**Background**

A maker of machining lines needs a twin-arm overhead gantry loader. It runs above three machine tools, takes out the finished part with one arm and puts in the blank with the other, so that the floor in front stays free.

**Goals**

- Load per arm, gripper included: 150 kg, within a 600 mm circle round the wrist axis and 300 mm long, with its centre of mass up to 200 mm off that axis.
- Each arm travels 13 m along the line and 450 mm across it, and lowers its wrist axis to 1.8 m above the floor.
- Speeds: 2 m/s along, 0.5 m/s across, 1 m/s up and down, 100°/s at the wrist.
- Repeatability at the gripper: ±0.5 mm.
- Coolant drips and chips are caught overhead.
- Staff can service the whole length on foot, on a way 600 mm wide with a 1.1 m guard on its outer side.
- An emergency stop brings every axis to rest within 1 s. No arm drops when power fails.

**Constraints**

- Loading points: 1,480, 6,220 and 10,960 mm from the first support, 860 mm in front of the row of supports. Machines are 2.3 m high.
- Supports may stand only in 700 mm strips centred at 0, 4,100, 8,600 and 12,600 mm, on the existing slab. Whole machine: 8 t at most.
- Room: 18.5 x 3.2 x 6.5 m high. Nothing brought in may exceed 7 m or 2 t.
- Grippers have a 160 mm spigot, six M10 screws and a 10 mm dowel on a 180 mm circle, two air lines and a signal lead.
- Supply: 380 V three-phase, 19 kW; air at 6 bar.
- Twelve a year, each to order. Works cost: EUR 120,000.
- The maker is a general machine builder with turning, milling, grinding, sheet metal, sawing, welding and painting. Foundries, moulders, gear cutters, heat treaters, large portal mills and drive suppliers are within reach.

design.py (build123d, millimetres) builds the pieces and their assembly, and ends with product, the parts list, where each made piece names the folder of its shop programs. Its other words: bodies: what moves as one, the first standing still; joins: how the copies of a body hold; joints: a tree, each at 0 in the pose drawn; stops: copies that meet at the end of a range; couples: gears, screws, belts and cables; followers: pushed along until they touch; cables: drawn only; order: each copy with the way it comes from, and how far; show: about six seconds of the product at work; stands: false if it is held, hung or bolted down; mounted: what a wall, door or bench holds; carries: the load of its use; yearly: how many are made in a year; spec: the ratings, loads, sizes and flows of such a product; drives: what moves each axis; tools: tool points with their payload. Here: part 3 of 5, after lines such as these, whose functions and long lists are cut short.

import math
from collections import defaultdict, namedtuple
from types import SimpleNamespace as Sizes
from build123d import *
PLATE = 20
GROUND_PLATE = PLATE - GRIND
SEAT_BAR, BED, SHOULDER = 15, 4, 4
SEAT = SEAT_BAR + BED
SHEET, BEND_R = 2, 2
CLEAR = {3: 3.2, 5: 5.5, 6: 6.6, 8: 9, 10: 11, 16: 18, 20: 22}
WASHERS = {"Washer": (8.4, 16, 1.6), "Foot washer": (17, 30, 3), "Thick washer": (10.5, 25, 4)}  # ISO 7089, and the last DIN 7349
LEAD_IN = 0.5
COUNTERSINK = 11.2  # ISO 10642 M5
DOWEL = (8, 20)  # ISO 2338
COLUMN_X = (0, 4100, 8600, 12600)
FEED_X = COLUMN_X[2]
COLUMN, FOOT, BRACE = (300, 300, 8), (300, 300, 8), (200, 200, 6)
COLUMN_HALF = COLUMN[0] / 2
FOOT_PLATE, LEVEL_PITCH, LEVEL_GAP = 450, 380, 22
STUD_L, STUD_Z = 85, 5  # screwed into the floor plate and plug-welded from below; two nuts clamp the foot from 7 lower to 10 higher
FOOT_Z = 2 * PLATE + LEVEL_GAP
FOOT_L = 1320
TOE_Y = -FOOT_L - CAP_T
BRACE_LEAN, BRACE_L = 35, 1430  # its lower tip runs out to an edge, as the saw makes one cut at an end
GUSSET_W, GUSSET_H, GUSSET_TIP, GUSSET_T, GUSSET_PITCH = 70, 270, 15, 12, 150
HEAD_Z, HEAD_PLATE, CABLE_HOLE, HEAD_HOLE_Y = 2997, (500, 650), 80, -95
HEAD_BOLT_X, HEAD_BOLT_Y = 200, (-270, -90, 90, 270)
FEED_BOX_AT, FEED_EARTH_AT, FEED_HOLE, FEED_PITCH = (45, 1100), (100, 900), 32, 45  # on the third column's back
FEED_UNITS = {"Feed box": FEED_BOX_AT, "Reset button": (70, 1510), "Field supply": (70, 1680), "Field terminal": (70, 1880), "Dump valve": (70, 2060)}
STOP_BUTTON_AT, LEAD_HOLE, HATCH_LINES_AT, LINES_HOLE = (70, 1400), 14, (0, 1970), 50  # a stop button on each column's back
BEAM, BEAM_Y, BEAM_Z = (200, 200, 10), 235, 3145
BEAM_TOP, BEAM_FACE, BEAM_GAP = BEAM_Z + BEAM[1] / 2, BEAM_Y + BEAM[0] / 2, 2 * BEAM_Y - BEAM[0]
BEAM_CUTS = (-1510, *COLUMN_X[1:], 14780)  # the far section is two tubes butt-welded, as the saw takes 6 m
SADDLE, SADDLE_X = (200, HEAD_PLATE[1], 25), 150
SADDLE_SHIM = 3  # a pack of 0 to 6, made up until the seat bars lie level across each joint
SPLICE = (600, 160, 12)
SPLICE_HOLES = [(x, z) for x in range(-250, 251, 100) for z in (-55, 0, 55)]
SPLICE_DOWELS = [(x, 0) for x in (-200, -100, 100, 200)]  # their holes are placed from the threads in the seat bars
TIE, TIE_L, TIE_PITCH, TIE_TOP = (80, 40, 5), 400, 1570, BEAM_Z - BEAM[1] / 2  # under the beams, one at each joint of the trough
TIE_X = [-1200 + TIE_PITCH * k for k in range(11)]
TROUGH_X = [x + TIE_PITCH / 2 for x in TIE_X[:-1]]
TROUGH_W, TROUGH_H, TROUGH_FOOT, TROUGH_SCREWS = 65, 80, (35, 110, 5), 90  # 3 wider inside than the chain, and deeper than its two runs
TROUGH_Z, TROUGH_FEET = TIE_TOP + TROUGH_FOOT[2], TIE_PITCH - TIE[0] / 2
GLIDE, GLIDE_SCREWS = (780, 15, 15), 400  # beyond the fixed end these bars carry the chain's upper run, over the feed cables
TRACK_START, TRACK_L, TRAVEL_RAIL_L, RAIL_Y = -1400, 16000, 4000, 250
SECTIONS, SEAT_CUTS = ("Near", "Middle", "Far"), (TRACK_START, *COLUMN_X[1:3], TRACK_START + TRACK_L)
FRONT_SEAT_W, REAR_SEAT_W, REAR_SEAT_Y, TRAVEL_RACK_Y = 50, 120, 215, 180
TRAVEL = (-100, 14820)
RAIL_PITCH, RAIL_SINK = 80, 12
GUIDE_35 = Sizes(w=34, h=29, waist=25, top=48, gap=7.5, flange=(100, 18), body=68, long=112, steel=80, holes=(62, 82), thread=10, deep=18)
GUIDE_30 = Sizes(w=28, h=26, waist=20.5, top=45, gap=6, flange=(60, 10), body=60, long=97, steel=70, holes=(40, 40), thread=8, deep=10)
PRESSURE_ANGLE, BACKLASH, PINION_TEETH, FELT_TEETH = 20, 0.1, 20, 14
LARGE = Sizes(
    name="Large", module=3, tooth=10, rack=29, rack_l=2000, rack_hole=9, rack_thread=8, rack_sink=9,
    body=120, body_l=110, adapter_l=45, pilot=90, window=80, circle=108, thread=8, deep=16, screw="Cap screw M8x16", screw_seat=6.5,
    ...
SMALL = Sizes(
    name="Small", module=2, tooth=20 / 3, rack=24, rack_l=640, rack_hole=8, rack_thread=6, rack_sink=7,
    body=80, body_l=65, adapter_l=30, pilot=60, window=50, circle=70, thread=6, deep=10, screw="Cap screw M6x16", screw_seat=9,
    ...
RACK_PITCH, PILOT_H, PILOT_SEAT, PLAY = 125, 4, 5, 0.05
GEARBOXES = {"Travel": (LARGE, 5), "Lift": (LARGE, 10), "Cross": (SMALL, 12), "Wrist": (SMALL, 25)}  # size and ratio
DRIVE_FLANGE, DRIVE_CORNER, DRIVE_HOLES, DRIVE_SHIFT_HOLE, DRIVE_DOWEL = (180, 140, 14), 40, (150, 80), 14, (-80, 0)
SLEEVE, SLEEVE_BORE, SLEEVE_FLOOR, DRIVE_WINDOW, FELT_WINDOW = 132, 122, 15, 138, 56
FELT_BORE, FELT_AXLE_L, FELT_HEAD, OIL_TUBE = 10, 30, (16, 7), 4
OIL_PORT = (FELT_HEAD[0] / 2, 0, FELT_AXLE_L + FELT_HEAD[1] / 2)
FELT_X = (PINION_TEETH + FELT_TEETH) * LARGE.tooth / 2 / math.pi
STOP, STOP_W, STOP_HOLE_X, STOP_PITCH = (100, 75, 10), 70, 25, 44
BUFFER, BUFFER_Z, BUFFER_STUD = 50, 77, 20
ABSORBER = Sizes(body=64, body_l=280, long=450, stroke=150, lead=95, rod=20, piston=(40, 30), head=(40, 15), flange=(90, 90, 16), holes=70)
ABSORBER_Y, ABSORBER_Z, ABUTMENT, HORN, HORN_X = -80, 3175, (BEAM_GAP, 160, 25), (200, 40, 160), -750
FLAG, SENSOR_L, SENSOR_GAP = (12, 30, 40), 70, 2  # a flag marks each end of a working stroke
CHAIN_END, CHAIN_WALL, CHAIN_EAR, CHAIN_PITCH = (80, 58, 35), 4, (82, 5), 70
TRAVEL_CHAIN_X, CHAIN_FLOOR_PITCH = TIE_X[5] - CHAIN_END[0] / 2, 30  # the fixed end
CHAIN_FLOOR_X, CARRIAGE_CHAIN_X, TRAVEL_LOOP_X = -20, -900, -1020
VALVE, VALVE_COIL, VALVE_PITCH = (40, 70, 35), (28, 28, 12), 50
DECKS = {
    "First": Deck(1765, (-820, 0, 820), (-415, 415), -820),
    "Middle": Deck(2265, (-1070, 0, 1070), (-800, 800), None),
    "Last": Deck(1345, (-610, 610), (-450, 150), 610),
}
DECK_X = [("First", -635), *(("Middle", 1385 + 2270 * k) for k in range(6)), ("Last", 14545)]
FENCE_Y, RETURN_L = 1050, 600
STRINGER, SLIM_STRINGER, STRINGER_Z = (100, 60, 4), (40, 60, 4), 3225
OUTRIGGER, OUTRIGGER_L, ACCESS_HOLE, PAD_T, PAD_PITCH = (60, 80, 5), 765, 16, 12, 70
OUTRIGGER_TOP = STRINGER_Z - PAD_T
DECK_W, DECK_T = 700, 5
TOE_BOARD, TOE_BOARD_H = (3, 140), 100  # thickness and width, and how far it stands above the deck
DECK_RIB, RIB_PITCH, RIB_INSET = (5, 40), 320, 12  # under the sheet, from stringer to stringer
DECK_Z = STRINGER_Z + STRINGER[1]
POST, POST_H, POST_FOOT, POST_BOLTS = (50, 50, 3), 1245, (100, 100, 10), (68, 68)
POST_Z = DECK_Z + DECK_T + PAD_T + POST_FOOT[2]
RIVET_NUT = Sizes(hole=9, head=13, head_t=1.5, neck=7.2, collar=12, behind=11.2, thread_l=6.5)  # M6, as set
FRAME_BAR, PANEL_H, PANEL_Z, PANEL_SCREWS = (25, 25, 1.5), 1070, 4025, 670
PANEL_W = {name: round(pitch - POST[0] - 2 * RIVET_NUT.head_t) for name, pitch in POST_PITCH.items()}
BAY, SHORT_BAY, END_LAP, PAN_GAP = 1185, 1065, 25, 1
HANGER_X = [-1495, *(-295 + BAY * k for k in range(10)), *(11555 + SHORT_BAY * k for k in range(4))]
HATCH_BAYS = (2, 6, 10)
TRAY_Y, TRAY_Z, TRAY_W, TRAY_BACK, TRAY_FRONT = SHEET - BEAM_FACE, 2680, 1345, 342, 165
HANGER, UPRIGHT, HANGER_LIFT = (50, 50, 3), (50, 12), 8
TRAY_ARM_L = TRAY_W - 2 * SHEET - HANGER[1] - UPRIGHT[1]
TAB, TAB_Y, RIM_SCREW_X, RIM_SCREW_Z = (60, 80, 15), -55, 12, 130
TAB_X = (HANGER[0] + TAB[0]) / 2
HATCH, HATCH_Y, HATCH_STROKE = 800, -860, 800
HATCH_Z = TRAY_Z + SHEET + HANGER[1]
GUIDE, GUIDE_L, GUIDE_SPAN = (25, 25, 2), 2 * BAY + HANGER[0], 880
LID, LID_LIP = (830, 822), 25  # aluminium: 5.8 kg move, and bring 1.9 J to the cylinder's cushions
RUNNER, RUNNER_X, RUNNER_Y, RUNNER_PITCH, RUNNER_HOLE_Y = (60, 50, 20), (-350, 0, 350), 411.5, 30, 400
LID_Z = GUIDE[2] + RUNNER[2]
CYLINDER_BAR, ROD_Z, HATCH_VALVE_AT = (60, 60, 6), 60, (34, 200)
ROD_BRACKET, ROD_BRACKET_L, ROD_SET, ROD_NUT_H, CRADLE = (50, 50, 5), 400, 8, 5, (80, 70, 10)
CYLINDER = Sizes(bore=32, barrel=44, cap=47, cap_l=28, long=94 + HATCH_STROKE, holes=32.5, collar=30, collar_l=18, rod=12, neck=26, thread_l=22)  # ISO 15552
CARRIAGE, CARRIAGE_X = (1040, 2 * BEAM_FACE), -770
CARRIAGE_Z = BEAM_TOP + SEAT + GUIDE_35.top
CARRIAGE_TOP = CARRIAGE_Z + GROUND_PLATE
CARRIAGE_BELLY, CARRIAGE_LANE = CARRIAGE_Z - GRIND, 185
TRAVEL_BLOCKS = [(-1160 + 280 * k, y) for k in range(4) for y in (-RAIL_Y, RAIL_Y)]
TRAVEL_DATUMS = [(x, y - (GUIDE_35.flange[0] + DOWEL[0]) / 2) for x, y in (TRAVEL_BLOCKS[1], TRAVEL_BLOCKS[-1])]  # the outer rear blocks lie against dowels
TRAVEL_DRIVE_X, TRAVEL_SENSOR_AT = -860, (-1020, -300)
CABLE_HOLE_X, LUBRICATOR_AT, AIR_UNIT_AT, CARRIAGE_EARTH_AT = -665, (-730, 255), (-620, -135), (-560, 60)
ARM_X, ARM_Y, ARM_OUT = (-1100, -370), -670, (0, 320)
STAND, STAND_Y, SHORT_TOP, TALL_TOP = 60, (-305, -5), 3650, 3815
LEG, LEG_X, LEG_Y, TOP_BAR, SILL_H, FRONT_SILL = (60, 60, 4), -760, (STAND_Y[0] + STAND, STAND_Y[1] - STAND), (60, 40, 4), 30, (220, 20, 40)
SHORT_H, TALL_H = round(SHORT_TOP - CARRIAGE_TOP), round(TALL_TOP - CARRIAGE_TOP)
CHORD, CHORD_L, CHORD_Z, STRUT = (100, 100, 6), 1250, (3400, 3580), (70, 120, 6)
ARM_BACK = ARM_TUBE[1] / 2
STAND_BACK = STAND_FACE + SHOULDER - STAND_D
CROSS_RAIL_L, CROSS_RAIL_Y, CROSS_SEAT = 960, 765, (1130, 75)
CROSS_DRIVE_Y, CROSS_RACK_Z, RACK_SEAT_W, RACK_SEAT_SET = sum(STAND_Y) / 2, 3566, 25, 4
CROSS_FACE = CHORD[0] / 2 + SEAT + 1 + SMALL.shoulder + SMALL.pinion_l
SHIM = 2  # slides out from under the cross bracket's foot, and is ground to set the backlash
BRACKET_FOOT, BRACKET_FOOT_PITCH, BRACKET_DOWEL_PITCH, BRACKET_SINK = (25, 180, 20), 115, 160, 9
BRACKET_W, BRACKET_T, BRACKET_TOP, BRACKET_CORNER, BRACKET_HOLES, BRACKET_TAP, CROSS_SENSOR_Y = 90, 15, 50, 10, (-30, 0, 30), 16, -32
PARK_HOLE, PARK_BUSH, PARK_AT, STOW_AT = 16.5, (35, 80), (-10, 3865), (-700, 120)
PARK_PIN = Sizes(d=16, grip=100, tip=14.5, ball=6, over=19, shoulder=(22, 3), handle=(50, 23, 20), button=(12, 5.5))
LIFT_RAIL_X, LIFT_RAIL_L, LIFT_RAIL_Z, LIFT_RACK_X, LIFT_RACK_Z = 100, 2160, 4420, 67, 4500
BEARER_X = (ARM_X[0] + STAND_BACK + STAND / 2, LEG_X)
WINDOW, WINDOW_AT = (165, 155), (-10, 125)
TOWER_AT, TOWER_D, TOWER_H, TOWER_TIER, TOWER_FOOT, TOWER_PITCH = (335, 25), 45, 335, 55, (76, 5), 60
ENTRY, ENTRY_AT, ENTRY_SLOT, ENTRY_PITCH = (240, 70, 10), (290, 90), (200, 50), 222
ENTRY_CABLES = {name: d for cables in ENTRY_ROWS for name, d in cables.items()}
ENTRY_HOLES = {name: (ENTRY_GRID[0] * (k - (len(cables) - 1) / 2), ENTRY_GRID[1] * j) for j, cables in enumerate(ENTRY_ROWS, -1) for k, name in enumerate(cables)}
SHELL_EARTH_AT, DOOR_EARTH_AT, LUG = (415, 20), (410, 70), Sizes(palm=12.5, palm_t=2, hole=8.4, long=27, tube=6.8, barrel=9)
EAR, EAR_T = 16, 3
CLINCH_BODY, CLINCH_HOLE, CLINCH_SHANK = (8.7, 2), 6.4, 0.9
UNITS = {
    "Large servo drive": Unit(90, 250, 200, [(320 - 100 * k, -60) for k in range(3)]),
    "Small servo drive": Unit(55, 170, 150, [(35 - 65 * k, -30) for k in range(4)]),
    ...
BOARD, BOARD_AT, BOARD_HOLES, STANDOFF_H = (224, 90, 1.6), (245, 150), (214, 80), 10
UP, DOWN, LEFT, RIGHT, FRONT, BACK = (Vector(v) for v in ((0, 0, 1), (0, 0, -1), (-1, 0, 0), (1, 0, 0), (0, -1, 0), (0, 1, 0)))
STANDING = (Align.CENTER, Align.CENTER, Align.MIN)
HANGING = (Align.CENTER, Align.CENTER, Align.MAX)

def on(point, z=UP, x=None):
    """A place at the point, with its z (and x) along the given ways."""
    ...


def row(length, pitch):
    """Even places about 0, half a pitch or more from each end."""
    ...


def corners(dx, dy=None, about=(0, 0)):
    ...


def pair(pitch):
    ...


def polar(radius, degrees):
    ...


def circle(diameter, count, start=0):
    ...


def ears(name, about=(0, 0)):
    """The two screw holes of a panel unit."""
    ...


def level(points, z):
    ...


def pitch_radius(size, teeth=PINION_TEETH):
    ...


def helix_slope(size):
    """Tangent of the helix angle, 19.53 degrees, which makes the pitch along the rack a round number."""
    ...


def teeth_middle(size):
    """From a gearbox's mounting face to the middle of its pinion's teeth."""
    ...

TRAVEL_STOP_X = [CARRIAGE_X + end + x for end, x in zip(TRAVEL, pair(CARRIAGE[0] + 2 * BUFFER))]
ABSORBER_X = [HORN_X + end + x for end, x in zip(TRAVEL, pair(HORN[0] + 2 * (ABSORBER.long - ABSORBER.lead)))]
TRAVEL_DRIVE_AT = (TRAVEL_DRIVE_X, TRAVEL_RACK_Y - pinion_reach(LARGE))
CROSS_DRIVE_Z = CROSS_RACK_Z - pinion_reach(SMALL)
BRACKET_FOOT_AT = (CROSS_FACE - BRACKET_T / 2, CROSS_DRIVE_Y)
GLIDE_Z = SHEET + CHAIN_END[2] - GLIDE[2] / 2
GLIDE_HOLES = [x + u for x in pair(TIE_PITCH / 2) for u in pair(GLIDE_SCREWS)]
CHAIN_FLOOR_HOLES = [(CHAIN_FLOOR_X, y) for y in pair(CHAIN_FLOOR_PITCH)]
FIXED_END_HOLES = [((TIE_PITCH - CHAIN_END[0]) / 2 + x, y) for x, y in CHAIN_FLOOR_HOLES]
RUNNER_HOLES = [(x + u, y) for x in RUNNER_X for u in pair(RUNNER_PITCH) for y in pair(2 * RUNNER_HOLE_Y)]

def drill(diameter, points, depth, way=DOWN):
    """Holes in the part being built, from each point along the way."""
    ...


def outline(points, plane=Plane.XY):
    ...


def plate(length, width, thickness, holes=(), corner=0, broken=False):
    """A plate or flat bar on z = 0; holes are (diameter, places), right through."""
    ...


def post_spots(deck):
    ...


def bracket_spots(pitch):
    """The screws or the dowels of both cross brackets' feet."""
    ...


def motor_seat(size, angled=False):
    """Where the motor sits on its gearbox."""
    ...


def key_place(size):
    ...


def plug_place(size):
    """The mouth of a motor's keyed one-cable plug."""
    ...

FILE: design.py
# ---- Bought: electrics


def panel_unit(name, fins=0, plugs=2):
    """A case on z = 0 with a screw ear above and below, ribs in its sides and plugs on its front; rail-mounted switchgear is drawn as one with its screw-on rail adapter."""
    unit = UNITS[name]
    with BuildPart() as case:
        Box(unit.w, unit.h, unit.d, align=STANDING)
        Box(min(unit.w, 40), unit.h + 2 * EAR, EAR_T, align=STANDING)
        drill(CLEAR[5], level(ears(name), EAR_T), EAR_T)
        if fins:
            with Locations(*[(x, 0, 8 + 8 * k) for x in pair(unit.w) for k in range(fins)]):
                Box(unit.w / 3, unit.h, 4, mode=Mode.SUBTRACT)
        if plugs:
            with Locations((0, 0, unit.d)), GridLocations(1, 2 * unit.h / 3 / max(plugs - 1, 1), 1, plugs):
                Box(0.7 * unit.w, unit.h / 6, 10, align=STANDING)
    return case.part


def make_large_servo_drive():
    return panel_unit("Large servo drive", fins=6, plugs=3)


def make_small_servo_drive():
    return panel_unit("Small servo drive", fins=4, plugs=3)


def make_mains_filter():
    return panel_unit("Mains filter")


def make_braking_resistor():
    """A louvred cage; the air gap in its back keeps its heat off the cabinet."""
    unit, case = UNITS["Braking resistor"], panel_unit("Braking resistor", plugs=0)
    with BuildPart() as cage:
        add(case)
        with Locations((0, 0, EAR_T)):
            Box(unit.w - 2 * EAR_T, unit.h, 20, align=STANDING, mode=Mode.SUBTRACT)
        with Locations((0, 0, unit.d)), GridLocations(1, 20, 1, 20):
            Box(unit.w - 20, 8, 10, align=HANGING, mode=Mode.SUBTRACT)
        with Locations((0, 0, unit.d / 2)):  # cable gland
            Cylinder(FEED_HOLE / 2 - 0.5, unit.d / 2 + 2 * SHEET, align=HANGING)
            Cylinder(FEED_HOLE / 2 - 3, unit.d / 2 + 2 * SHEET, align=HANGING, mode=Mode.SUBTRACT)
    return cage.part


def make_circuit_breaker():
    return panel_unit("Circuit breaker")


def make_branch_breaker():
    return panel_unit("Branch breaker")


def make_control_breaker():
    return panel_unit("Control breaker")


def make_earth_bar():
    return panel_unit("Earth bar", plugs=3)


def make_earth_lug():
    neck = LUG.long - LUG.palm / 2 - LUG.barrel
    with BuildPart() as lug:
        Cylinder(LUG.palm / 2, LUG.palm_t, align=STANDING)
        Box(neck + 1, LUG.palm, LUG.palm_t, align=(Align.MIN, Align.CENTER, Align.MIN))
        with BuildSketch(Plane.YZ.offset(neck)), Locations((0, LUG.tube / 2)):
            RegularPolygon(LUG.tube / 2, 6, major_radius=False)  # as crimped
        extrude(amount=LUG.barrel)
        Hole(LUG.hole / 2)
    return lug.part


def make_contactor():
    return panel_unit("Contactor")


def make_safety_relay():
    return panel_unit("Safety relay")


def make_power_supply():
    return panel_unit("Power supply")


def make_bus_terminal():
    return panel_unit("Bus terminal", plugs=3)


def make_feed_box():
    case = panel_unit("Feed box", plugs=3)
    with BuildPart() as box:
        add(case)
        with GridLocations(FEED_PITCH, 1, 3, 1):  # rear cable glands
            Cylinder(FEED_HOLE / 2 - 0.5, COLUMN[2] + 4, align=HANGING)
            Cylinder(FEED_HOLE / 2 - 3, COLUMN[2] + 4, align=HANGING, mode=Mode.SUBTRACT)
    return box.part


def make_field_supply():
    return panel_unit("Field supply", fins=4)


def make_field_terminal():
    return panel_unit("Field terminal", plugs=3)


def make_dump_valve():
    return panel_unit("Dump valve", plugs=3)


def make_reset_button():
    unit, case = UNITS["Reset button"], panel_unit("Reset button", plugs=0)
    with BuildPart() as button:
        add(case)
        Cylinder(14, unit.d + 12, align=STANDING)
        fillet(button.edges().group_by(Axis.Z)[-1], 2)
    return button.part


def make_air_unit():
    return panel_unit("Air unit")


def make_filter_fan():
    unit, case = UNITS["Filter fan"], panel_unit("Filter fan", plugs=0)
    with BuildPart() as fan:
        add(case)
        Box(*WINDOW, 25, align=STANDING, mode=Mode.SUBTRACT)
        drill(WINDOW[1] - 10, [(0, 0, unit.d)], unit.d - 30)
        with GridLocations(1, 12, 1, 11):
            Box(WINDOW[0] - 20, 7, 32, align=STANDING, mode=Mode.SUBTRACT)  # grille
        with Locations((0, 0, 25)):
            Cylinder(27, unit.d - 25, align=STANDING)  # motor hub
    return fan.part


def make_stop_button():
    unit, case = UNITS["Stop button"], panel_unit("Stop button", plugs=0)
    with BuildPart() as button:
        add(case)
        Cylinder(11, unit.d + 20, align=STANDING)
        with Locations((0, 0, unit.d + 20)):
            Cylinder(20, 12, align=STANDING)
        fillet(button.edges().group_by(Axis.Z)[-1], 6)
    return button.part


def make_lubricator():
    unit, case = UNITS["Lubricator"], panel_unit("Lubricator", plugs=0)
    with BuildPart() as pump:
        add(case)
        Cylinder(unit.w / 2 - 5, 3 * unit.d, align=STANDING)  # tank
        fillet(pump.edges().group_by(Axis.Z)[-1], 8)
    return pump.part


def make_signal_tower():
    with BuildPart() as tower:
        Cylinder(TOWER_FOOT[0] / 2, TOWER_FOOT[1], align=STANDING)
        Cylinder(TOWER_D / 2 - 3, TOWER_H, align=STANDING)
        with Locations(*[(0, 0, TOWER_H - TOWER_TIER * k) for k in range(5)]):
            Cylinder(TOWER_D / 2, TOWER_TIER - 6, align=HANGING)
        drill(CLEAR[5], [(x, 0, TOWER_FOOT[1]) for x in pair(TOWER_PITCH)], TOWER_FOOT[1])
    return tower.part


def make_cable_entry():
    holes = [(d, [ENTRY_HOLES[name]]) for name, d in ENTRY_CABLES.items()]
    return plate(*ENTRY, [*holes, (CLEAR[5], [(x, 0) for x in pair(ENTRY_PITCH)])], corner=6)


# ---- Bought: fasteners


def hexagon(flats, z=0):
    with BuildSketch(Plane.XY.offset(z)) as section:
        RegularPolygon(flats / 2, 6, major_radius=False)
    return section.sketch


def make_cap_screw(d, length):
    head, key = {3: (5.5, 2.5), 5: (8.5, 4), 6: (10, 5), 8: (13, 6), 10: (16, 8)}[d]  # ISO 4762
    with BuildPart() as screw:
        Cylinder(d / 2, length, align=HANGING)
        Cylinder(head / 2, d, align=STANDING)
        extrude(hexagon(key, d), amount=-0.55 * d, mode=Mode.SUBTRACT)
    return screw.part


def make_button_screw(d, length):
    head, high, key = {5: (9.5, 2.75, 3), 6: (10.5, 3.3, 4)}[d]  # ISO 7380
    with BuildPart() as screw:
        Cylinder(d / 2, length, align=HANGING)
        Cylinder(head / 2, high, align=STANDING)
        fillet(screw.edges().group_by(Axis.Z)[-1], 0.8 * high)
        extrude(hexagon(key, high), amount=-0.6 * high, mode=Mode.SUBTRACT)
    return screw.part


def make_countersunk_screw(d, length):
    with BuildPart() as screw:
        Cylinder(d / 2, length, align=HANGING)
        Cone(d / 2, COUNTERSINK / 2, (COUNTERSINK - d) / 2, align=HANGING)
        extrude(hexagon(3), amount=-2, mode=Mode.SUBTRACT)
    return screw.part


def make_levelling_stud():
    with BuildPart() as stud:
        Cylinder(16 / 2, STUD_L, align=HANGING)
    return stud.part


def make_bolt(d, length):
    flats, high = {10: (16, 6.4), 20: (30, 12.5)}[d]  # ISO 4017
    with BuildPart() as bolt:
        Cylinder(d / 2, length, align=HANGING)
        extrude(hexagon(flats), amount=high)
    return bolt.part


def nut(d, flats, high):
    with BuildPart() as piece:
        extrude(hexagon(flats), amount=high)
        Hole(d / 2)
    return piece.part


def make_levelling_nut():
    return nut(16, 24, 14.8)


def make_rod_nut():
    return nut(10, 16, ROD_NUT_H)


def make_sensor_nut():
    return nut(12, 18, 6)


def make_fence_nut():
    n, wall = RIVET_NUT, POST[2]
    fold = n.thread_l - n.behind
    outside = [(n.head, n.head_t), (n.head, 0), (n.hole, 0), (n.hole, -wall), (n.collar, -wall), (n.collar, fold), (n.hole, fold), (n.hole, -n.behind)]
    inside = [(6, -n.behind), (6, fold), (n.neck, fold), (n.neck, n.head_t)]
    with BuildPart() as piece:
        revolve(outline([(d / 2, z) for d, z in outside + inside], Plane.XZ), Axis.Z)
    return piece.part


def washer(bore, outside, thickness):
    with BuildPart() as piece:
        Cylinder(outside / 2, thickness, align=STANDING)
        Hole(bore / 2)
    return piece.part


def make_washer():
    return washer(*WASHERS["Washer"])


def make_foot_washer():
    return washer(*WASHERS["Foot washer"])


def make_thick_washer():
    return washer(*WASHERS["Thick washer"])


def make_clinch_nut():
    with BuildPart() as piece:
        Cylinder(CLINCH_BODY[0] / 2, CLINCH_BODY[1], align=STANDING)
        Cylinder(CLINCH_HOLE / 2, CLINCH_SHANK, align=HANGING)
        Hole(5 / 2)
    return piece.part


def make_oiler_axle():
    """The shoulder's end lies on z = 0; the oil way from the head into the felt is left undrawn."""
    with BuildPart() as axle:
        Cylinder(8 / 2, 13, align=HANGING)
        Cylinder(FELT_BORE / 2, FELT_AXLE_L, align=STANDING)
        extrude(hexagon(FELT_HEAD[0], FELT_AXLE_L).rotate(Axis.Z, 30), amount=FELT_HEAD[1])
    return axle.part


def make_dowel():
    """Ground m6 for an H7 hole, and drawn at its nominal size."""
    with BuildPart() as dowel:
        Cylinder(DOWEL[0] / 2, DOWEL[1], align=STANDING)
        chamfer(dowel.edges().filter_by(GeomType.CIRCLE), LEAD_IN)
    return dowel.part


def make_standoff():
    with BuildPart() as standoff:
        extrude(hexagon(5.5), amount=STANDOFF_H)
        Cylinder(3 / 2, 6, align=HANGING)
        drill(3, [(0, 0, STANDOFF_H)], 7)
    return standoff.part


# ---- Putting it together: where each copy lies, what it moves with, what it is joined to, and when it goes on

PLACES, BODIES, SOCKETS = defaultdict(list), defaultdict(list, frame=[]), {}
JOINS, ORDER, JOINTS, COUPLES, FOLLOWERS, STOPS, DRIVES, TOOLS = [], [], [], [], [], [], [], []


def spot(place, *point):
    return (place * Pos(*point)).position if point else place.position


def way_of(place, way=UP):
    return spot(place, *way) - place.position


class Bench:
    """A sub-assembly in a frame of its own; a way is the move that takes a copy off again."""

    def __init__(self, name, at=Location(), body="frame"):
        self.name, self.at, self.body, self.steps = name, at, body, [] if name else ORDER

    def lay(self, piece, place, body=None):
        PLACES[piece].append(self.at * place)
        name = f"{piece}-{len(PLACES[piece])}"
        BODIES[body or self.body].append(name)
        return name

    def step(self, names, *ways):
        ways = [way_of(self.at, way) for way in ways]
        move = {"path": ways} if len(ways) > 1 else {"from": ways[0].normalized(), "travel": round(ways[0].length)}
        self.steps.append({"put": names, **move})
        return names

    def put(self, piece, places, way=UP * 300, body=None, to=(), how="weld", then=()):
        """Copies that go on in one step; each is joined to all that are named in to."""
        names = self.step([self.lay(piece, place, body) for place in (places if isinstance(places, list) else [places])], way, *then)
        JOINS.extend([name, other, how] for name in names for other in to)
        return names

    def pour(self, piece, place, seats):
        """A bed is cast in its place, and bonds to the seat bars under it."""
        name = self.lay(piece, place)
        self.steps.append({"put": [name], "in_place": "poured"})
        JOINS.extend([name, seat, "glue"] for seat in seats)

    def screw(self, piece, face, points, z, then=(), under=None):
        """Screws that bear at height z over the face, with that washer under their heads; those in steel or aluminium get threadlocker."""
        if under:
            self.put(under, [face * Pos(x, y, z) for x, y in points], way_of(face) * 20, then=then)
            z += WASHERS[under][2]
        return self.put(piece, [face * Pos(x, y, z) for x, y in points], way_of(face) * (int(piece.rpartition("x")[2]) + 15), then=then)

    def fit(self, other, *ways):
        ORDER.append({"group": other.name, "steps": other.steps})
        self.step(["@" + other.name], *(ways or [UP * 500]))

    def aside(self, name, at=Location(), body=None):
        return Bench(f"{self.name} {name}".strip(), self.at * at, body or self.body)


def joint(name, kind, parent, place, travel=None, **more):
    """The body of that name slides along, or turns about, the place's z."""
    JOINTS.append({"name": name, "type": kind, "on": parent, "moves": name, "at": spot(place), "axis": way_of(place), **({"range": list(travel)} if travel else {}), **more})


def fit_unit(bench, name, place, then=()):
    bench.put(name, place, way_of(place) * (UNITS[name].d + 30), then=then)
    bench.screw("Cap screw M5x8", place, ears(name), EAR_T)


def fit_dowels(bench, face, points, into):
    """Pressed halfway into the face."""
    bench.put("Dowel", [face * Pos(x, y, -DOWEL[1] / 2) for x, y in points], way_of(face) * 30, to=into, how="press")


def fit_chain_end(bench, place, screw="Cap screw M5x10"):
    bench.put("Chain end", place, way_of(place) * 50)
    bench.screw(screw, place, [(0, y) for y in pair(CHAIN_PITCH)], CHAIN_EAR[1])


def fit_valve(bench, place):
    bench.put("Valve", place, way_of(place) * 80)
    bench.screw("Cap screw M5x40", place, [(0, y) for y in pair(VALVE_PITCH)], VALVE[2])


def fit_earth(bench, name, place):
    """A lug on bare metal, under a screw that holds nothing else; the wire leaves along the place's x."""
    bench.put("Earth lug", place, way_of(place) * 20)
    bench.screw("Cap screw M8x12", place, [(0, 0)], LUG.palm_t)
    SOCKETS[f"{name} earth"] = bench.at * place * on((LUG.long - LUG.palm / 2, 0, LUG.tube / 2), RIGHT)


def fit_stop(bench, place, axis, at, against):
    stop = bench.aside(f"stop {len(PLACES['Stop angle']) + 1}", place)
    stop.put("Stop rib", on((STOP[2], 0, STOP[2]), FRONT, RIGHT), RIGHT * 100, to=stop.put("Stop angle", Location()))
    bench.fit(stop, way_of(place) * 150)
    bench.screw("Cap screw M10x20", place, [(STOP_HOLE_X, y) for y in pair(STOP_PITCH)], STOP[2])
    buffer = bench.put("Buffer", place * on((0, 0, BUFFER_Z), LEFT), way_of(place, LEFT) * 30)
    STOPS.append({"joint": axis, "at": at, "between": [*buffer, against]})


def mesh_with_rack(axis, size, face, rack_place, rack_copy, motion):
    """Couples the next pinion to its axis; motion is its way along the rack. Gives the turn that sets a tooth in a gap."""
    radius, over = pitch_radius(size), rack_place.inverse() * face
    centre, sense = spot(over, 0, 0, teeth_middle(size)), round(way_of(over).Z)
    ratio = -sense * math.degrees(round(motion.dot(way_of(rack_place, RIGHT))) / radius)
    pinion = f"{size.name} pinion"
    COUPLES.append({"follows": f"{axis} pinion", "drive": axis, "ratio": ratio, "between": [f"{pinion}-{len(PLACES[pinion]) + 1}", rack_copy]})
    gap = ((centre.Z - size.rack / 2) * helix_slope(size) - centre.X) % size.tooth
    start = way_of(over, RIGHT)
    return sense * math.degrees(gap / radius - math.pi / 2 - math.atan2(start.Y, start.X))


def fit_drive(bench, axis, kind, face, turn, pinion=None):
    """Gearbox, keyed pinion and motor on the seat whose gearbox side is the face."""
    size, ratio = GEARBOXES[kind]
    out, ahead, seat = face * Rot(0, 0, turn), way_of(face), face * motor_seat(size, kind == "Lift")
    slow, fast = f"{axis} pinion", f"{axis} rotor"
    gearbox = [bench.lay(f"{kind} gearbox", face), bench.lay(f"{kind} gearbox input", seat, fast), bench.lay(f"{kind} gearbox output", out, slow)]
    bench.step(gearbox, ahead * -100)
    bench.screw(size.screw, face, circle(size.circle, 4, 45), size.screw_seat)
    bench.put(f"{size.name} key", out * key_place(size), way_of(out, RIGHT) * size.key[1], slow, then=[ahead * 60])
    gear = bench.put(pinion or f"{size.name} pinion", out * Pos(0, 0, size.shoulder), ahead * 60, slow)
    end = out * Pos(0, 0, size.shoulder + size.pinion_l)
    bench.put(f"{size.name} end washer", end, ahead * 30, slow)
    bench.put(size.end_screw, end * Pos(0, 0, size.washer[1]), ahead * 40, slow)
    motor = bench.step([bench.lay(f"{size.name} motor", seat), bench.lay(f"{size.name} motor rotor", seat, fast)], way_of(seat) * -80)
    JOINS.append([gearbox[1], motor[1], "clamp"])  # the gearbox's own slit hub; its screw and the port for the key are left undrawn
    bench.screw(size.motor_screw, seat * Rot(180, 0, 0), circle(size.motor_circle, 4, 45), size.flange)
    joint(slow, "hinge", bench.body, bench.at * face)
    joint(fast, "hinge", bench.body, bench.at * seat)
    COUPLES.append({"follows": fast, "drive": slow, "ratio": ratio, "between": gearbox[1:], "unit": True})
    DRIVES.append({"joint": axis, "by": motor, "brake": True, **RATINGS[axis.split()[0]]})
    SOCKETS[axis] = bench.at * seat * plug_place(size)
    return gear


# Motor torque x ratio x efficiency, over the pinion's radius: 15.8 N m x 5 and x 10, 3.18 N m x 12 and x 150; the drives limit the peaks.
RATINGS = {
    "travel": {"rated": 2350, "peak": 7000, "speed": 2500},
    "lift": {"rated": 4550, "peak": 9000, "speed": 1250},
    "cross": {"rated": 1690, "peak": 3400, "speed": 555},
    "wrist": {"rated": 430, "peak": 800, "speed": 120},
    "hatch": {"rated": 415, "peak": 480, "speed": 800},  # the cylinder at 6 bar, pulling and pushing
}


def fit_large_drive(carrier, base, axis, kind, face, rack_place, rack_copy, motion):
    """A dowel takes the thrust, and the sleeve swings about it in its wide screw holes to set the backlash; a felt pinion oils the teeth."""
    bench, oiler, axle = carrier.aside(f"{axis} drive", face), f"{axis} oiler", Pos(FELT_X, 0, SLEEVE_FLOOR)
    turn = mesh_with_rack(axis, LARGE, bench.at, rack_place, rack_copy, motion)
    bench.put("Drive sleeve", Location())
    pinion = fit_drive(bench, axis, kind, Location(), turn)
    turn += math.degrees((SLEEVE_FLOOR + FELT_AXLE_L / 2 - teeth_middle(LARGE)) * helix_slope(LARGE) / pitch_radius(LARGE))
    felt = bench.put("Oiling pinion", axle * Pos(0, 0, 2 * PLAY) * Rot(0, 0, 180 + (180 - turn * PINION_TEETH) / FELT_TEETH), RIGHT * 40, oiler)
    bench.put("Oiler axle", axle, UP * 60)
    fit_dowels(carrier, face * Rot(180, 0, 0) * Pos(0, 0, GROUND_PLATE), [DRIVE_DOWEL], base)
    carrier.fit(bench, way_of(face) * -150)
    past_gearbox = [BACK * 150, RIGHT * 400] if kind == "Lift" else []
    carrier.screw("Cap screw M10x35", face * Rot(180, 0, 0), corners(*DRIVE_HOLES), GROUND_PLATE + DRIVE_FLANGE[2], past_gearbox, "Thick washer")
    joint(oiler, "hinge", bench.body, bench.at * axle)
    COUPLES.append({"follows": oiler, "drive": f"{axis} pinion", "ratio": -PINION_TEETH / FELT_TEETH, "between": felt + pinion})
    SOCKETS[oiler] = bench.at * axle * on(OIL_PORT, RIGHT)


def column_back(x, z):
    return on((x, COLUMN_HALF, FOOT_Z + z), BACK, LEFT)

def build_column(site, k, x):
    bench = site.aside(f"column {k}", Pos(x, 0, 0))
    foot_top, toe_end = FOOT_Z + FOOT[1], -COLUMN_HALF - FOOT_L
    column = bench.put("Feed column" if x == FEED_X else "Column", Pos(0, 0, FOOT_Z))
    beam = bench.put("Foot beam", Pos(0, -COLUMN_HALF, FOOT_Z + FOOT[1] / 2), FRONT * 300, to=column)
    cap = bench.put("Toe cap", on((0, toe_end, FOOT_Z + FOOT[1] / 2), FRONT, RIGHT), FRONT * 100, to=beam)
    bench.put("Brace", Pos(0, -COLUMN_HALF - polar(BRACE_L, BRACE_LEAN)[1], foot_top) * Rot(-BRACE_LEAN, 0, 0), (FRONT + UP) * 300, to=column + beam)
    for y, post, end, end_way in ((0, column, column, BACK), (TOE_Y, beam, cap, FRONT)):
        sole = bench.put("Foot plate", Pos(0, y, FOOT_Z - PLATE), DOWN * 100, to=post)
        for way in (LEFT, RIGHT, end_way):
            gussets = [on(Vector(0, y, FOOT_Z) + way * COLUMN_HALF, way.cross(UP), way) * Pos(0, 0, z) for z in pair(GUSSET_PITCH)]
            bench.put("Gusset", gussets, way * 100, to=sole + (end if way == end_way else post))
    head = bench.put("Head plate", Pos(0, 0, HEAD_Z), to=column)
    for way in (FRONT, BACK):
        bench.put("Gusset", [on(UP * HEAD_Z + way * COLUMN_HALF, way.cross(DOWN), way) * Pos(0, 0, z) for z in pair(GUSSET_PITCH)], way * 200, to=head + column)
    bench.put("Large grommet", [Pos(0, y, HEAD_Z + PLATE) for y in (HEAD_HOLE_Y, 0) if y or x == FEED_X], UP * 50, to=head, how="snap")
    fit_unit(bench, "Stop button", column_back(*STOP_BUTTON_AT))
    if x == FEED_X:
        bench.put("Column grommet", column_back(*HATCH_LINES_AT), BACK * 30, to=column, how="snap")
        fit_earth(bench, "column", column_back(*FEED_EARTH_AT) * Rot(0, 0, 90))
        for name, place in FEED_UNITS.items():
            fit_unit(bench, name, column_back(*place))
    for name, y in (("heel", 0), ("toe", TOE_Y)):
        floor = site.aside(f"{name} {k}", Pos(x, y, 0))
        floor.put("Levelling stud", [Pos(u, v, STUD_Z + STUD_L) for u, v in corners(LEVEL_PITCH)], UP * 30, to=floor.put("Floor plate", Location()))
        floor.put("Levelling nut", [on((u, v, FOOT_Z - PLATE), DOWN) for u, v in corners(LEVEL_PITCH)], UP * STUD_L)
        site.fit(floor)
    site.fit(bench)
    studs = [stud for y in (0, TOE_Y) for stud in corners(LEVEL_PITCH, about=(x, y))]
    site.put("Foot washer", [Pos(u, v, FOOT_Z) for u, v in studs], UP * 50)
    site.put("Levelling nut", [Pos(u, v, FOOT_Z + WASHERS["Foot washer"][2]) for u, v in studs], UP * 50)
    site.put("Saddle shim", [on((x + way.X * SADDLE_X, 0, HEAD_Z + PLATE), UP, way) for way in (LEFT, RIGHT)], UP * 50)


def weld_hanger(bench, beam, x):
    floor, front = TRAY_Z + SHEET, -BEAM_FACE - HANGER[1]
    hanger = bench.put("Tray hanger", Pos(x, front + HANGER[1] / 2, TRAY_Z + HANGER_LIFT), FRONT * 100, to=beam)
    arm = bench.put("Tray arm", Pos(x, front, floor + HANGER[1] / 2), FRONT * 100, to=hanger)
    bench.put("Tray upright", Pos(x, front - TRAY_ARM_L - UPRIGHT[1] / 2, TRAY_Z + HANGER_LIFT), FRONT * 100, to=arm)
    bench.put("Tray tab", [Pos(x + u, TRAY_Y + TAB_Y, floor) for u in pair(2 * TAB_X) if HANGER_X[0] < x + u < HANGER_X[-1]], DOWN * 50, to=arm)


def build_beam_section(site, k, name):
    bench = site.aside(f"{name.lower()} beam section")
    fronts, rears = [], []
    for j in (k, k + 1) if name == "Far" else (k,):
        start, end = BEAM_CUTS[j : j + 2]
        piece = f"{name if j == k else 'Tail'} beam"
        front = bench.put(piece, Pos(start, -BEAM_Y, BEAM_Z), to=fronts)
        rear = bench.put(piece, on((start, BEAM_Y, BEAM_Z), DOWN, RIGHT), to=rears)
        fronts, rears = fronts + front, rears + rear
        bench.put("Tie", [Pos(x, 0, TIE_TOP - TIE[1] / 2) for x in TIE_X if start < x < end], DOWN * 100, to=front + rear)
        for x in (ABSORBER_X[0] - ABUTMENT[2], ABSORBER_X[1]):
            if start < x < end:
                bench.put("Abutment", on((x, 0, BEAM_Z), RIGHT, BACK), to=front + rear)
        saddles = [on((x + way.X * SADDLE_X, 0, HEAD_Z + PLATE + SADDLE_SHIM), UP, way) for x in COLUMN_X for way in (LEFT, RIGHT) if start < x + way.X < end]
        bench.put("Saddle", saddles, DOWN * 100, to=front + rear)
        for x, way in ((start, LEFT), (end, RIGHT)):
            if x in (BEAM_CUTS[0], BEAM_CUTS[-1]):
                for y, beam in ((-BEAM_Y, front), (BEAM_Y, rear)):
                    bench.put("Beam cap", on((x, y, BEAM_Z), way, BACK), way * 100, to=beam)
        outriggers = [mid + x for deck, mid in DECK_X for x in DECKS[deck].outriggers if start < mid + x < end]
        bench.put("Outrigger", [Pos(x, BEAM_FACE + OUTRIGGER_L, OUTRIGGER_TOP - OUTRIGGER[1] / 2) for x in outriggers], BACK * 100, to=rear)
        for x in HANGER_X:
            if start < x < end:
                weld_hanger(bench, front, x)
    mid = sum(SEAT_CUTS[k : k + 2]) / 2
    bench.put(f"{name} rail seat", Pos(mid, -RAIL_Y, BEAM_TOP), to=fronts)
    bench.put(f"{name} rack seat", Pos(mid, REAR_SEAT_Y, BEAM_TOP), to=rears)
    if name != "Middle":
        bench.put("Home flag", on((TRAVEL_SENSOR_AT[0] + (sum(TRAVEL) if k else 0), TRAVEL_SENSOR_AT[1], BEAM_TOP), UP, BACK), to=fronts[-1:])
    site.fit(bench, UP * 800)


def bolt_beams(site):
    site.screw("Bolt M20x45", on((0, 0, HEAD_Z), DOWN, RIGHT), [(x + u, y) for x in COLUMN_X for u in pair(2 * HEAD_BOLT_X) for y in HEAD_BOLT_Y], 0)
    for way in (FRONT, BACK):
        for x in COLUMN_X[1:3]:
            face = on(Vector(x, 0, BEAM_Z) + way * BEAM_FACE, way, RIGHT)
            fit_dowels(site, face, SPLICE_DOWELS, site.put("Splice plate", face, way * 100))
            site.screw("Bolt M10x25", face, SPLICE_HOLES, SPLICE[2])


def build_trough(site):
    for k, x in enumerate(TROUGH_X, 1):
        bench, feed = site.aside(f"trough {k}", Pos(x, 0, TROUGH_Z)), abs(x - FEED_X) < TIE_PITCH / 2
        channel = bench.put("Feed trough" if feed else "Chain trough", Location())
        bench.put("Trough foot", [Pos(u, 0, -TROUGH_FOOT[2]) for u in pair(TROUGH_FEET)], DOWN * 30, to=channel)
        if abs(x - TRAVEL_CHAIN_X) < TIE_PITCH / 2:
            bench.put("Clinch nut", [on(point, DOWN) for point in level(FIXED_END_HOLES, 0)], DOWN * 20, to=channel, how="press")
        if feed:
            bench.put("Trough grommet", Pos(FEED_X - x, 0, SHEET), UP * 100, to=channel, how="snap")
        for way in (FRONT, BACK) if x > TRAVEL_CHAIN_X else ():
            wall = on(way * (TROUGH_W / 2 - SHEET) + UP * GLIDE_Z, way, RIGHT)
            bench.put("Glide bar", [wall * Pos(u, 0, -GLIDE[2]) for u in pair(TIE_PITCH / 2)], UP * 100)
            bench.screw("Cap screw M5x16", wall, [(u, 0) for u in GLIDE_HOLES], SHEET)
        site.fit(bench)
    site.screw("Cap screw M5x12", Location(), [hole for x in TROUGH_X for hole in corners(TROUGH_FEET, TROUGH_SCREWS, (x, 0))], TROUGH_Z)
    anchor = Pos(TRAVEL_CHAIN_X, 0, TROUGH_Z + SHEET)
    site.put("Trough chain end", anchor)
    site.put("Countersunk screw M5x10", [anchor * Pos(x, y, CHAIN_EAR[1]) for x, y in CHAIN_FLOOR_HOLES])


def build_post(site, x, y, sides, piece="Fence post", turn=0):
    """Rivet nuts are set in the sides that carry a panel."""
    bench = site.aside(f"post {len(PLACES['Post foot']) + 1}", Pos(x, y, POST_Z))
    post = bench.put(piece, Rot(0, 0, turn))
    bench.put("Post foot", Pos(0, 0, -POST_FOOT[2]), DOWN * 50, to=post)
    bench.put("Post cap", Pos(0, 0, POST_H), UP * 50, to=post)
    for way in sides:
        bench.put("Fence nut", [on(UP * (PANEL_Z - POST_Z + z) + way * (POST[0] / 2), way) for z in pair(PANEL_SCREWS)], way * 30, to=post, how="stake")
    site.fit(bench, UP * 100)
    return corners(*POST_BOLTS, (x, y))


def build_panel(site, name, at):
    """A mitred frame with the mesh welded to its outside."""
    bench, wide = site.aside(f"panel {len(PLACES['Panel upright']) // 2 + 1}", at), PANEL_W[name]
    uprights = bench.put("Panel upright", [on(way * ((wide - FRAME_BAR[1]) / 2), way, UP) for way in (LEFT, RIGHT)])
    bars = bench.put(f"{name} panel bar", [on(way * ((PANEL_H - FRAME_BAR[1]) / 2), way, RIGHT) for way in (UP, DOWN)], BACK * 50, to=uprights)
    bench.put(f"{name} mesh", on((0, FRAME_BAR[0] / 2, 0), BACK, RIGHT), BACK * 50, to=uprights + bars)
    site.fit(bench, UP * (PANEL_H + 100))
    for way in (LEFT, RIGHT):
        site.put("Cap screw M6x16", [at * on(way * (FRAME_BAR[2] - wide / 2) + UP * z, way) for z in pair(PANEL_SCREWS)], way_of(at, way) * 50)


def build_walkway(site):
    feet, under = [], []
    for k, (name, mid) in enumerate(DECK_X, 1):
        deck, bench = DECKS[name], site.aside(f"deck {k}", Pos(mid, FENCE_Y - RETURN_L / 2, DECK_Z))
        sheet = bench.put(f"{name} deck", Location())
        front, section, rib = (f"{name} stringer", STRINGER, "Short deck rib") if deck.corner else ("Slim stringer", SLIM_STRINGER, "Deck rib")
        stringers, span = [], deck.length - 2 * RIB_INSET
        for y, piece in zip(pair(RETURN_L), (front, f"{name} stringer")):
            stringers += bench.put(piece, Pos(0, y, -STRINGER[1] / 2), DOWN * 100, to=sheet)
        bays = round(span / RIB_PITCH)
        bench.put(rib, [Pos(span * (j / bays - 0.5), (section[0] - STRINGER[0]) / 4, -DECK_RIB[1]) for j in range(bays + 1)], DOWN * 100, to=sheet + stringers)
        for y, stringer in zip(pair(RETURN_L), stringers):
            bench.put("Deck pad", [Pos(x, y, -STRINGER[1] - PAD_T) for x in deck.outriggers], DOWN * 50, to=[stringer])
        bench.put("Post pad", [Pos(x, y, DECK_T) for x, y in post_spots(deck)], UP * 50, to=sheet)
        board_z = DECK_T + TOE_BOARD_H - TOE_BOARD[1] / 2
        bench.put(f"{name} toe board", on((0, DECK_W / 2, board_z), BACK, RIGHT), BACK * 100, to=sheet + stringers[1:])
        if deck.corner:
            way = LEFT if deck.corner < 0 else RIGHT
            bench.put("End toe board", on((way.X * deck.length / 2, TOE_BOARD[0] / 2, board_z), way, BACK), way * 100, to=sheet + stringers)
        site.fit(bench, UP * 200)
        under += [(mid + x, y + v) for x in deck.outriggers for y in (FENCE_Y, FENCE_Y - RETURN_L) for v in pair(PAD_PITCH)]
    site.put("Cap screw M8x16", [on(point, DOWN) for point in level(under, OUTRIGGER_TOP - OUTRIGGER[2])], DOWN * 100)
    for name, mid in DECK_X:
        posts = DECKS[name].posts
        for x in posts:
            sides = [way for way in (LEFT, RIGHT) if posts[0] < x + way.X < posts[-1]]
            if x == DECKS[name].corner:
                feet += build_post(site, mid + x, FENCE_Y, [*sides, FRONT], "Corner post", 0 if x < 0 else -90)
                feet += build_post(site, mid + x, FENCE_Y - RETURN_L, [BACK], turn=90)
            else:
                feet += build_post(site, mid + x, FENCE_Y, sides)
    site.screw("Cap screw M8x20", Location(), feet, POST_Z)
    for name, mid in DECK_X:
        deck = DECKS[name]
        for left, right in zip(deck.posts, deck.posts[1:]):
            build_panel(site, name, Pos(mid + (left + right) / 2, FENCE_Y, PANEL_Z))
        if deck.corner:
            build_panel(site, "Return", Pos(mid + deck.corner, FENCE_Y - RETURN_L / 2, PANEL_Z) * Rot(0, 0, 90 if deck.corner < 0 else -90))


def hatch_place(bay):
    return Pos(sum(HANGER_X[bay : bay + 2]) / 2, HATCH_Y, HATCH_Z)


CYLINDER_FACE = on((LID[0] / 2 + CYLINDER.neck + HATCH_STROKE, 0, ROD_Z), LEFT, BACK)
CYLINDER_BAR_AT = Pos(CYLINDER_FACE.position.X - CYLINDER_BAR[2], 0, GUIDE[0])


def weld_hatch_guides(site, bay):
    at = hatch_place(bay)
    guides = [at * on((BAY / 2, -way.Y * GUIDE_SPAN / 2, GUIDE[0] / 2), way, RIGHT) for way in (FRONT, BACK)]
    guides = site.put("Hatch guide", guides, UP * 200, to=[f"Tray arm-{bay + k}" for k in (1, 2, 3)])
    site.put("Cylinder bar", at * CYLINDER_BAR_AT, UP * 200, to=guides)
    site.put("Cylinder cradle", on((HANGER_X[bay + 2], HATCH_Y, HATCH_Z), RIGHT, BACK), UP * 200, to=[f"Tray arm-{bay + 3}"])


def build_tray(site):
    bolts, screws = [], []
    for bay, (left, right) in enumerate(zip(HANGER_X, HANGER_X[1:])):
        place = Pos((left + right) / 2, TRAY_Y, TRAY_Z)
        if bay in HATCH_BAYS:
            bench = site.aside(f"pan {bay + 1}", place)
            pan = bench.put("Hatch pan", Location())
            for side in (DOWN, UP):  # the upper frame is a kerb
                middle, joined = Vector(0, HATCH_Y - TRAY_Y, SHEET / 2) + side * ((SHEET + FRAME_BAR[0]) / 2), pan
                for ways in ((LEFT, RIGHT), (FRONT, BACK)):
                    joined = joined + bench.put("Hatch frame bar", [on(middle + way * ((HATCH - FRAME_BAR[1]) / 2), way, way.cross(UP)) for way in ways], side * 50, to=joined)
            site.fit(bench, DOWN * 400)
        else:
            site.put({BAY: "Tray pan", SHORT_BAY: "Short pan"}.get(right - left, "End pan"), place, DOWN * 400)
        bolts += [(x, -TAB_Y) for x in (left + TAB_X, right - TAB_X)]
        screws += [(x, RIM_SCREW_Z) for x in (left + RIM_SCREW_X, right - RIM_SCREW_X)]
    site.screw("Bolt M10x16", on((0, TRAY_Y, TRAY_Z), DOWN, RIGHT), bolts, 0)
    site.screw("Button screw M6x10", on((0, TRAY_Y, TRAY_Z), FRONT, RIGHT), screws, TRAY_W)


def build_hatch(site, k, bay):
    name, at = f"hatch {k}", hatch_place(bay)
    lid, face = site.aside(name, at, name), at * CYLINDER_FACE
    sheet = lid.put("Hatch lid", Pos(0, 0, LID_Z))
    lid.put("Rod bracket", on((LID[0] / 2 - ROD_SET, 0, LID_Z + SHEET), UP, LEFT), UP * 100, to=sheet)
    lid.put("Hatch runner", [on((x, way.X * RUNNER_Y, GUIDE[2]), UP, way) for x in RUNNER_X for way in (LEFT, RIGHT)], DOWN * 50)
    lid.screw("Button screw M6x16", Location(), RUNNER_HOLES, LID_Z + SHEET)
    cylinder = [site.lay("Hatch cylinder", face), site.lay("Hatch cylinder rod", face * Pos(0, 0, HATCH_STROKE), name)]
    site.step(cylinder, RIGHT * 20, UP * 5, RIGHT * BAY)
    site.screw("Cap screw M6x20", face, corners(CYLINDER.holes), CYLINDER_BAR[2])
    seat = face * Pos(0, 0, HATCH_STROKE + CYLINDER.neck + ROD_SET)
    site.put("Rod nut", seat * Pos(0, 0, -ROD_NUT_H), LEFT * 50, name)
    site.fit(lid, LEFT * BAY)
    site.put("Rod nut", seat * Pos(0, 0, ROD_BRACKET[2]), LEFT * 50, name)
    fit_valve(site, at * CYLINDER_BAR_AT * Pos(*HATCH_VALVE_AT, CYLINDER_BAR[2]))
    joint(name, "slide", "frame", at * on((0, 0, ROD_Z), RIGHT), (0, HATCH_STROKE))
    STOPS.extend({"joint": name, "at": end, "between": cylinder} for end in (0, HATCH_STROKE))
    DRIVES.append({"joint": name, "by": cylinder, **RATINGS["hatch"]})


TRACK_MIDDLE = Pos(TRACK_START + TRACK_L / 2, 0, BEAM_TOP + SEAT)


def fit_rack(bench, size, place, count=1):
    """Each length butts against the one before, with a gauge rack across the joint."""
    for x in row(count * size.rack_l, size.rack_l)[::-1]:
        bench.put(f"{size.name} rack", place * Pos(x, 0, 0), way_of(place, Vector(helix_slope(size), 0, 1)) * 60)
    bench.screw(f"Cap screw M{size.rack_thread}x35", place, [(x, size.rack_hole) for x in row(count * size.rack_l, RACK_PITCH)], size.rack - size.rack_sink)


def fit_absorber(site, name, face):
    """Its own spring pushes the rod out toward the carriage's horn."""
    unit = site.step([site.lay("Shock absorber", face), site.lay("Shock absorber rod", face, name)], UP * 300)
    site.screw("Cap screw M10x35", face, corners(ABSORBER.holes), ABSORBER.flange[2], then=[way_of(face) * ABSORBER.long])
    joint(name, "slide", "frame", face * Rot(180, 0, 0), (0, ABSORBER.stroke))
    STOPS.extend({"joint": name, "at": end, "between": unit} for end in (0, ABSORBER.stroke))
    FOLLOWERS.append({"joint": name, "between": [unit[1], "Carriage horn-1"], "toward": -1})


def build_track(site):
    for k, (x, way) in enumerate(zip(ABSORBER_X, (RIGHT, LEFT)), 1):
        fit_absorber(site, f"absorber {k}", on((x, ABSORBER_Y, ABSORBER_Z), way, BACK))
    for x in row(TRACK_L, TRAVEL_RAIL_L):
        start, end = (spot(TRACK_MIDDLE).X + x + u for u in pair(TRAVEL_RAIL_L))
        sections = [name for name, left, right in zip(SECTIONS, SEAT_CUTS, SEAT_CUTS[1:]) if left < end and right > start]
        for piece, y, seat in (("Front track bed", -RAIL_Y, "rail"), ("Rear track bed", REAR_SEAT_Y, "rack")):
            site.pour(piece, TRACK_MIDDLE * Pos(x, y, -BED), [f"{name} {seat} seat-1" for name in sections])
    for x in row(TRACK_L, TRAVEL_RAIL_L):
        site.put("Travel rail", [TRACK_MIDDLE * Pos(x, y, 0) for y in pair(2 * RAIL_Y)], UP * 60)
    site.screw("Cap screw M8x35", TRACK_MIDDLE, [(x, y) for y in pair(2 * RAIL_Y) for x in row(TRACK_L, RAIL_PITCH)], GUIDE_35.h - RAIL_SINK)
    fit_rack(site, LARGE, TRACK_MIDDLE * on((0, TRAVEL_RACK_Y, 0), UP, LEFT), TRACK_L // LARGE.rack_l)
    site.put("Travel block", [Pos(x, y, BEAM_TOP + SEAT) for x, y in TRAVEL_BLOCKS], LEFT * 1300, "travel")


def ram_place(k):
    return Pos(ARM_X[k], ARM_Y - ARM_OUT[k], 0)


CROSS_RACK_AT = on((CHORD[0] / 2 + SEAT, CROSS_RAIL_Y, CROSS_RACK_Z), RIGHT, FRONT)
LIFT_RACK_AT = on((LIFT_RACK_X, ARM_BACK + SEAT, LIFT_RACK_Z), BACK, DOWN)


def build_carriage(site):
    bench, top, posts = site.aside("carriage", body="travel"), CARRIAGE_TOP, []
    base = bench.put("Carriage plate", Pos(CARRIAGE_X, 0, CARRIAGE_BELLY))
    bench.put("Carriage horn", Pos(HORN_X, ABSORBER_Y, CARRIAGE_BELLY - HORN[2]), DOWN * 100, to=base)
    bush = bench.put("Stow bush", Pos(*STOW_AT, CARRIAGE_BELLY), to=base)
    for x, front in zip(ARM_X, ("Front post", "Short post")):
        posts.append([bench.put(piece, Pos(x + STAND_BACK, y, top), to=base)[0] for piece, y in zip((front, "Rear post"), STAND_Y)])
        bench.put("Sill", Pos(x + STAND_BACK + STAND / 2, CROSS_DRIVE_Y, top), UP * 600, to=base + posts[-1])
    legs = bench.put("Cabinet leg", [Pos(LEG_X, y, top) for y in LEG_Y], to=base)
    for y, leg, post in zip(STAND_Y, legs, posts[1]):
        bench.put("Top bar", Pos(LEG_X - LEG[0] / 2, y, SHORT_TOP - TOP_BAR[1] / 2), to=[leg, post])
    bench.put("Front sill", Pos(LEG_X - (LEG[0] + FRONT_SILL[0]) / 2, FRONT_SILL[1] / 2 - BEAM_FACE, top), FRONT * 100, to=base)
    for x, carriers in zip(BEARER_X, (posts[0], legs)):
        bench.put("Bearer", Pos(x, CROSS_DRIVE_Y, top + TALL_H), to=carriers)
    fit_dowels(bench, Pos(0, 0, top), bracket_spots(BRACKET_DOWEL_PITCH), base)
    fit_dowels(bench, on((0, 0, CARRIAGE_Z), DOWN, RIGHT), [(x, -y) for x, y in TRAVEL_DATUMS], base)
    fit_large_drive(bench, base, "travel", "Travel", on((*TRAVEL_DRIVE_AT, CARRIAGE_Z), DOWN, RIGHT), PLACES["Large rack"][0], "Large rack-1", RIGHT)
    for k, x in enumerate(ARM_X):
        axis = f"cross {k + 1}"
        drive = bench.aside(f"{axis} drive", on((x + CROSS_FACE, CROSS_DRIVE_Y, CROSS_DRIVE_Z), LEFT, FRONT))
        sole = Pos(x + BRACKET_FOOT_AT[0], BRACKET_FOOT_AT[1], top + SHIM)
        foot = drive.at.inverse() * sole
        drive.put("Cross bracket", Location())
        drive.put("Bracket foot", foot, way_of(foot, DOWN) * 30)
        drive.screw("Cap screw M8x25", foot * Rot(180, 0, 0), [(0, y) for y in BRACKET_HOLES], -BRACKET_SINK)
        fit_drive(drive, axis, "Cross", Location(), mesh_with_rack(axis, SMALL, drive.at, ram_place(k) * CROSS_RACK_AT, f"Small rack-{k + 1}", BACK))
        fit_sensor(drive, axis, on((-CROSS_SENSOR_Y, CHORD_Z[0] - CROSS_DRIVE_Z, CROSS_FACE - CHORD[0] / 2), DOWN), CROSS_FACE - CHORD[0] / 2)
        bench.put("Bracket shim", sole * Pos(0, 0, -SHIM), UP * 40)
        bench.fit(drive, UP * 40, (LEFT, RIGHT)[k] * 700)
        bench.screw("Cap screw M10x35", sole, [(0, y) for y in pair(BRACKET_FOOT_PITCH)], BRACKET_FOOT[2])
    fit_chain_end(bench, on((CARRIAGE_CHAIN_X, 0, CARRIAGE_BELLY), DOWN, RIGHT), "Cap screw M5x12")
    site.fit(bench, FRONT * 10, UP * 300)
    carriage = Bench("", body="travel")
    carriage.screw("Cap screw M10x35", Location(), [hole for block in TRAVEL_BLOCKS for hole in corners(*GUIDE_35.holes, block)], top)
    fit_sensor(carriage, "travel", Pos(*TRAVEL_SENSOR_AT, BEAM_TOP), top - BEAM_TOP)
    carriage.put("Large grommet", Pos(CABLE_HOLE_X, 0, top), UP * 50, to=base, how="snap")
    carriage.put("Park pin", Pos(*STOW_AT, CARRIAGE_BELLY + PARK_PIN.grip), UP * 150, to=bush, how="snap")
    fit_earth(carriage, "carriage", on((*CARRIAGE_EARTH_AT, top), UP, FRONT))
    fit_unit(carriage, "Air unit", Pos(*AIR_UNIT_AT, top))
    joint("travel", "slide", "frame", on((CARRIAGE_X, 0, CARRIAGE_Z), RIGHT), TRAVEL)
    for end, x, way in zip(TRAVEL, TRAVEL_STOP_X, (LEFT, RIGHT)):
        for y in pair(2 * RAIL_Y):
            fit_stop(site, on((x, y, BEAM_TOP), UP, way), "travel", end, *base)
    return posts


def fit_sensor(bench, axis, flag, wall):
    """Over the flag that stands at that place; a nut locks it against the far side of the wall, which lies that high."""
    place = flag * Pos(0, 0, FLAG[2] + SENSOR_GAP)
    bench.put("Home sensor", place, way_of(place) * SENSOR_L)
    bench.put("Sensor nut", flag * Pos(0, 0, wall), way_of(place) * SENSOR_L)
    SOCKETS[f"{axis} home"] = bench.at * place * Pos(0, 0, SENSOR_L)


def fit_rails(bench, piece, length, places):
    bench.put(piece, places, way_of(places[0]) * 60)
    for place in places:
        bench.screw("Cap screw M8x30", place, [(u, 0) for u in row(length, RAIL_PITCH)], GUIDE_30.h - RAIL_SINK)
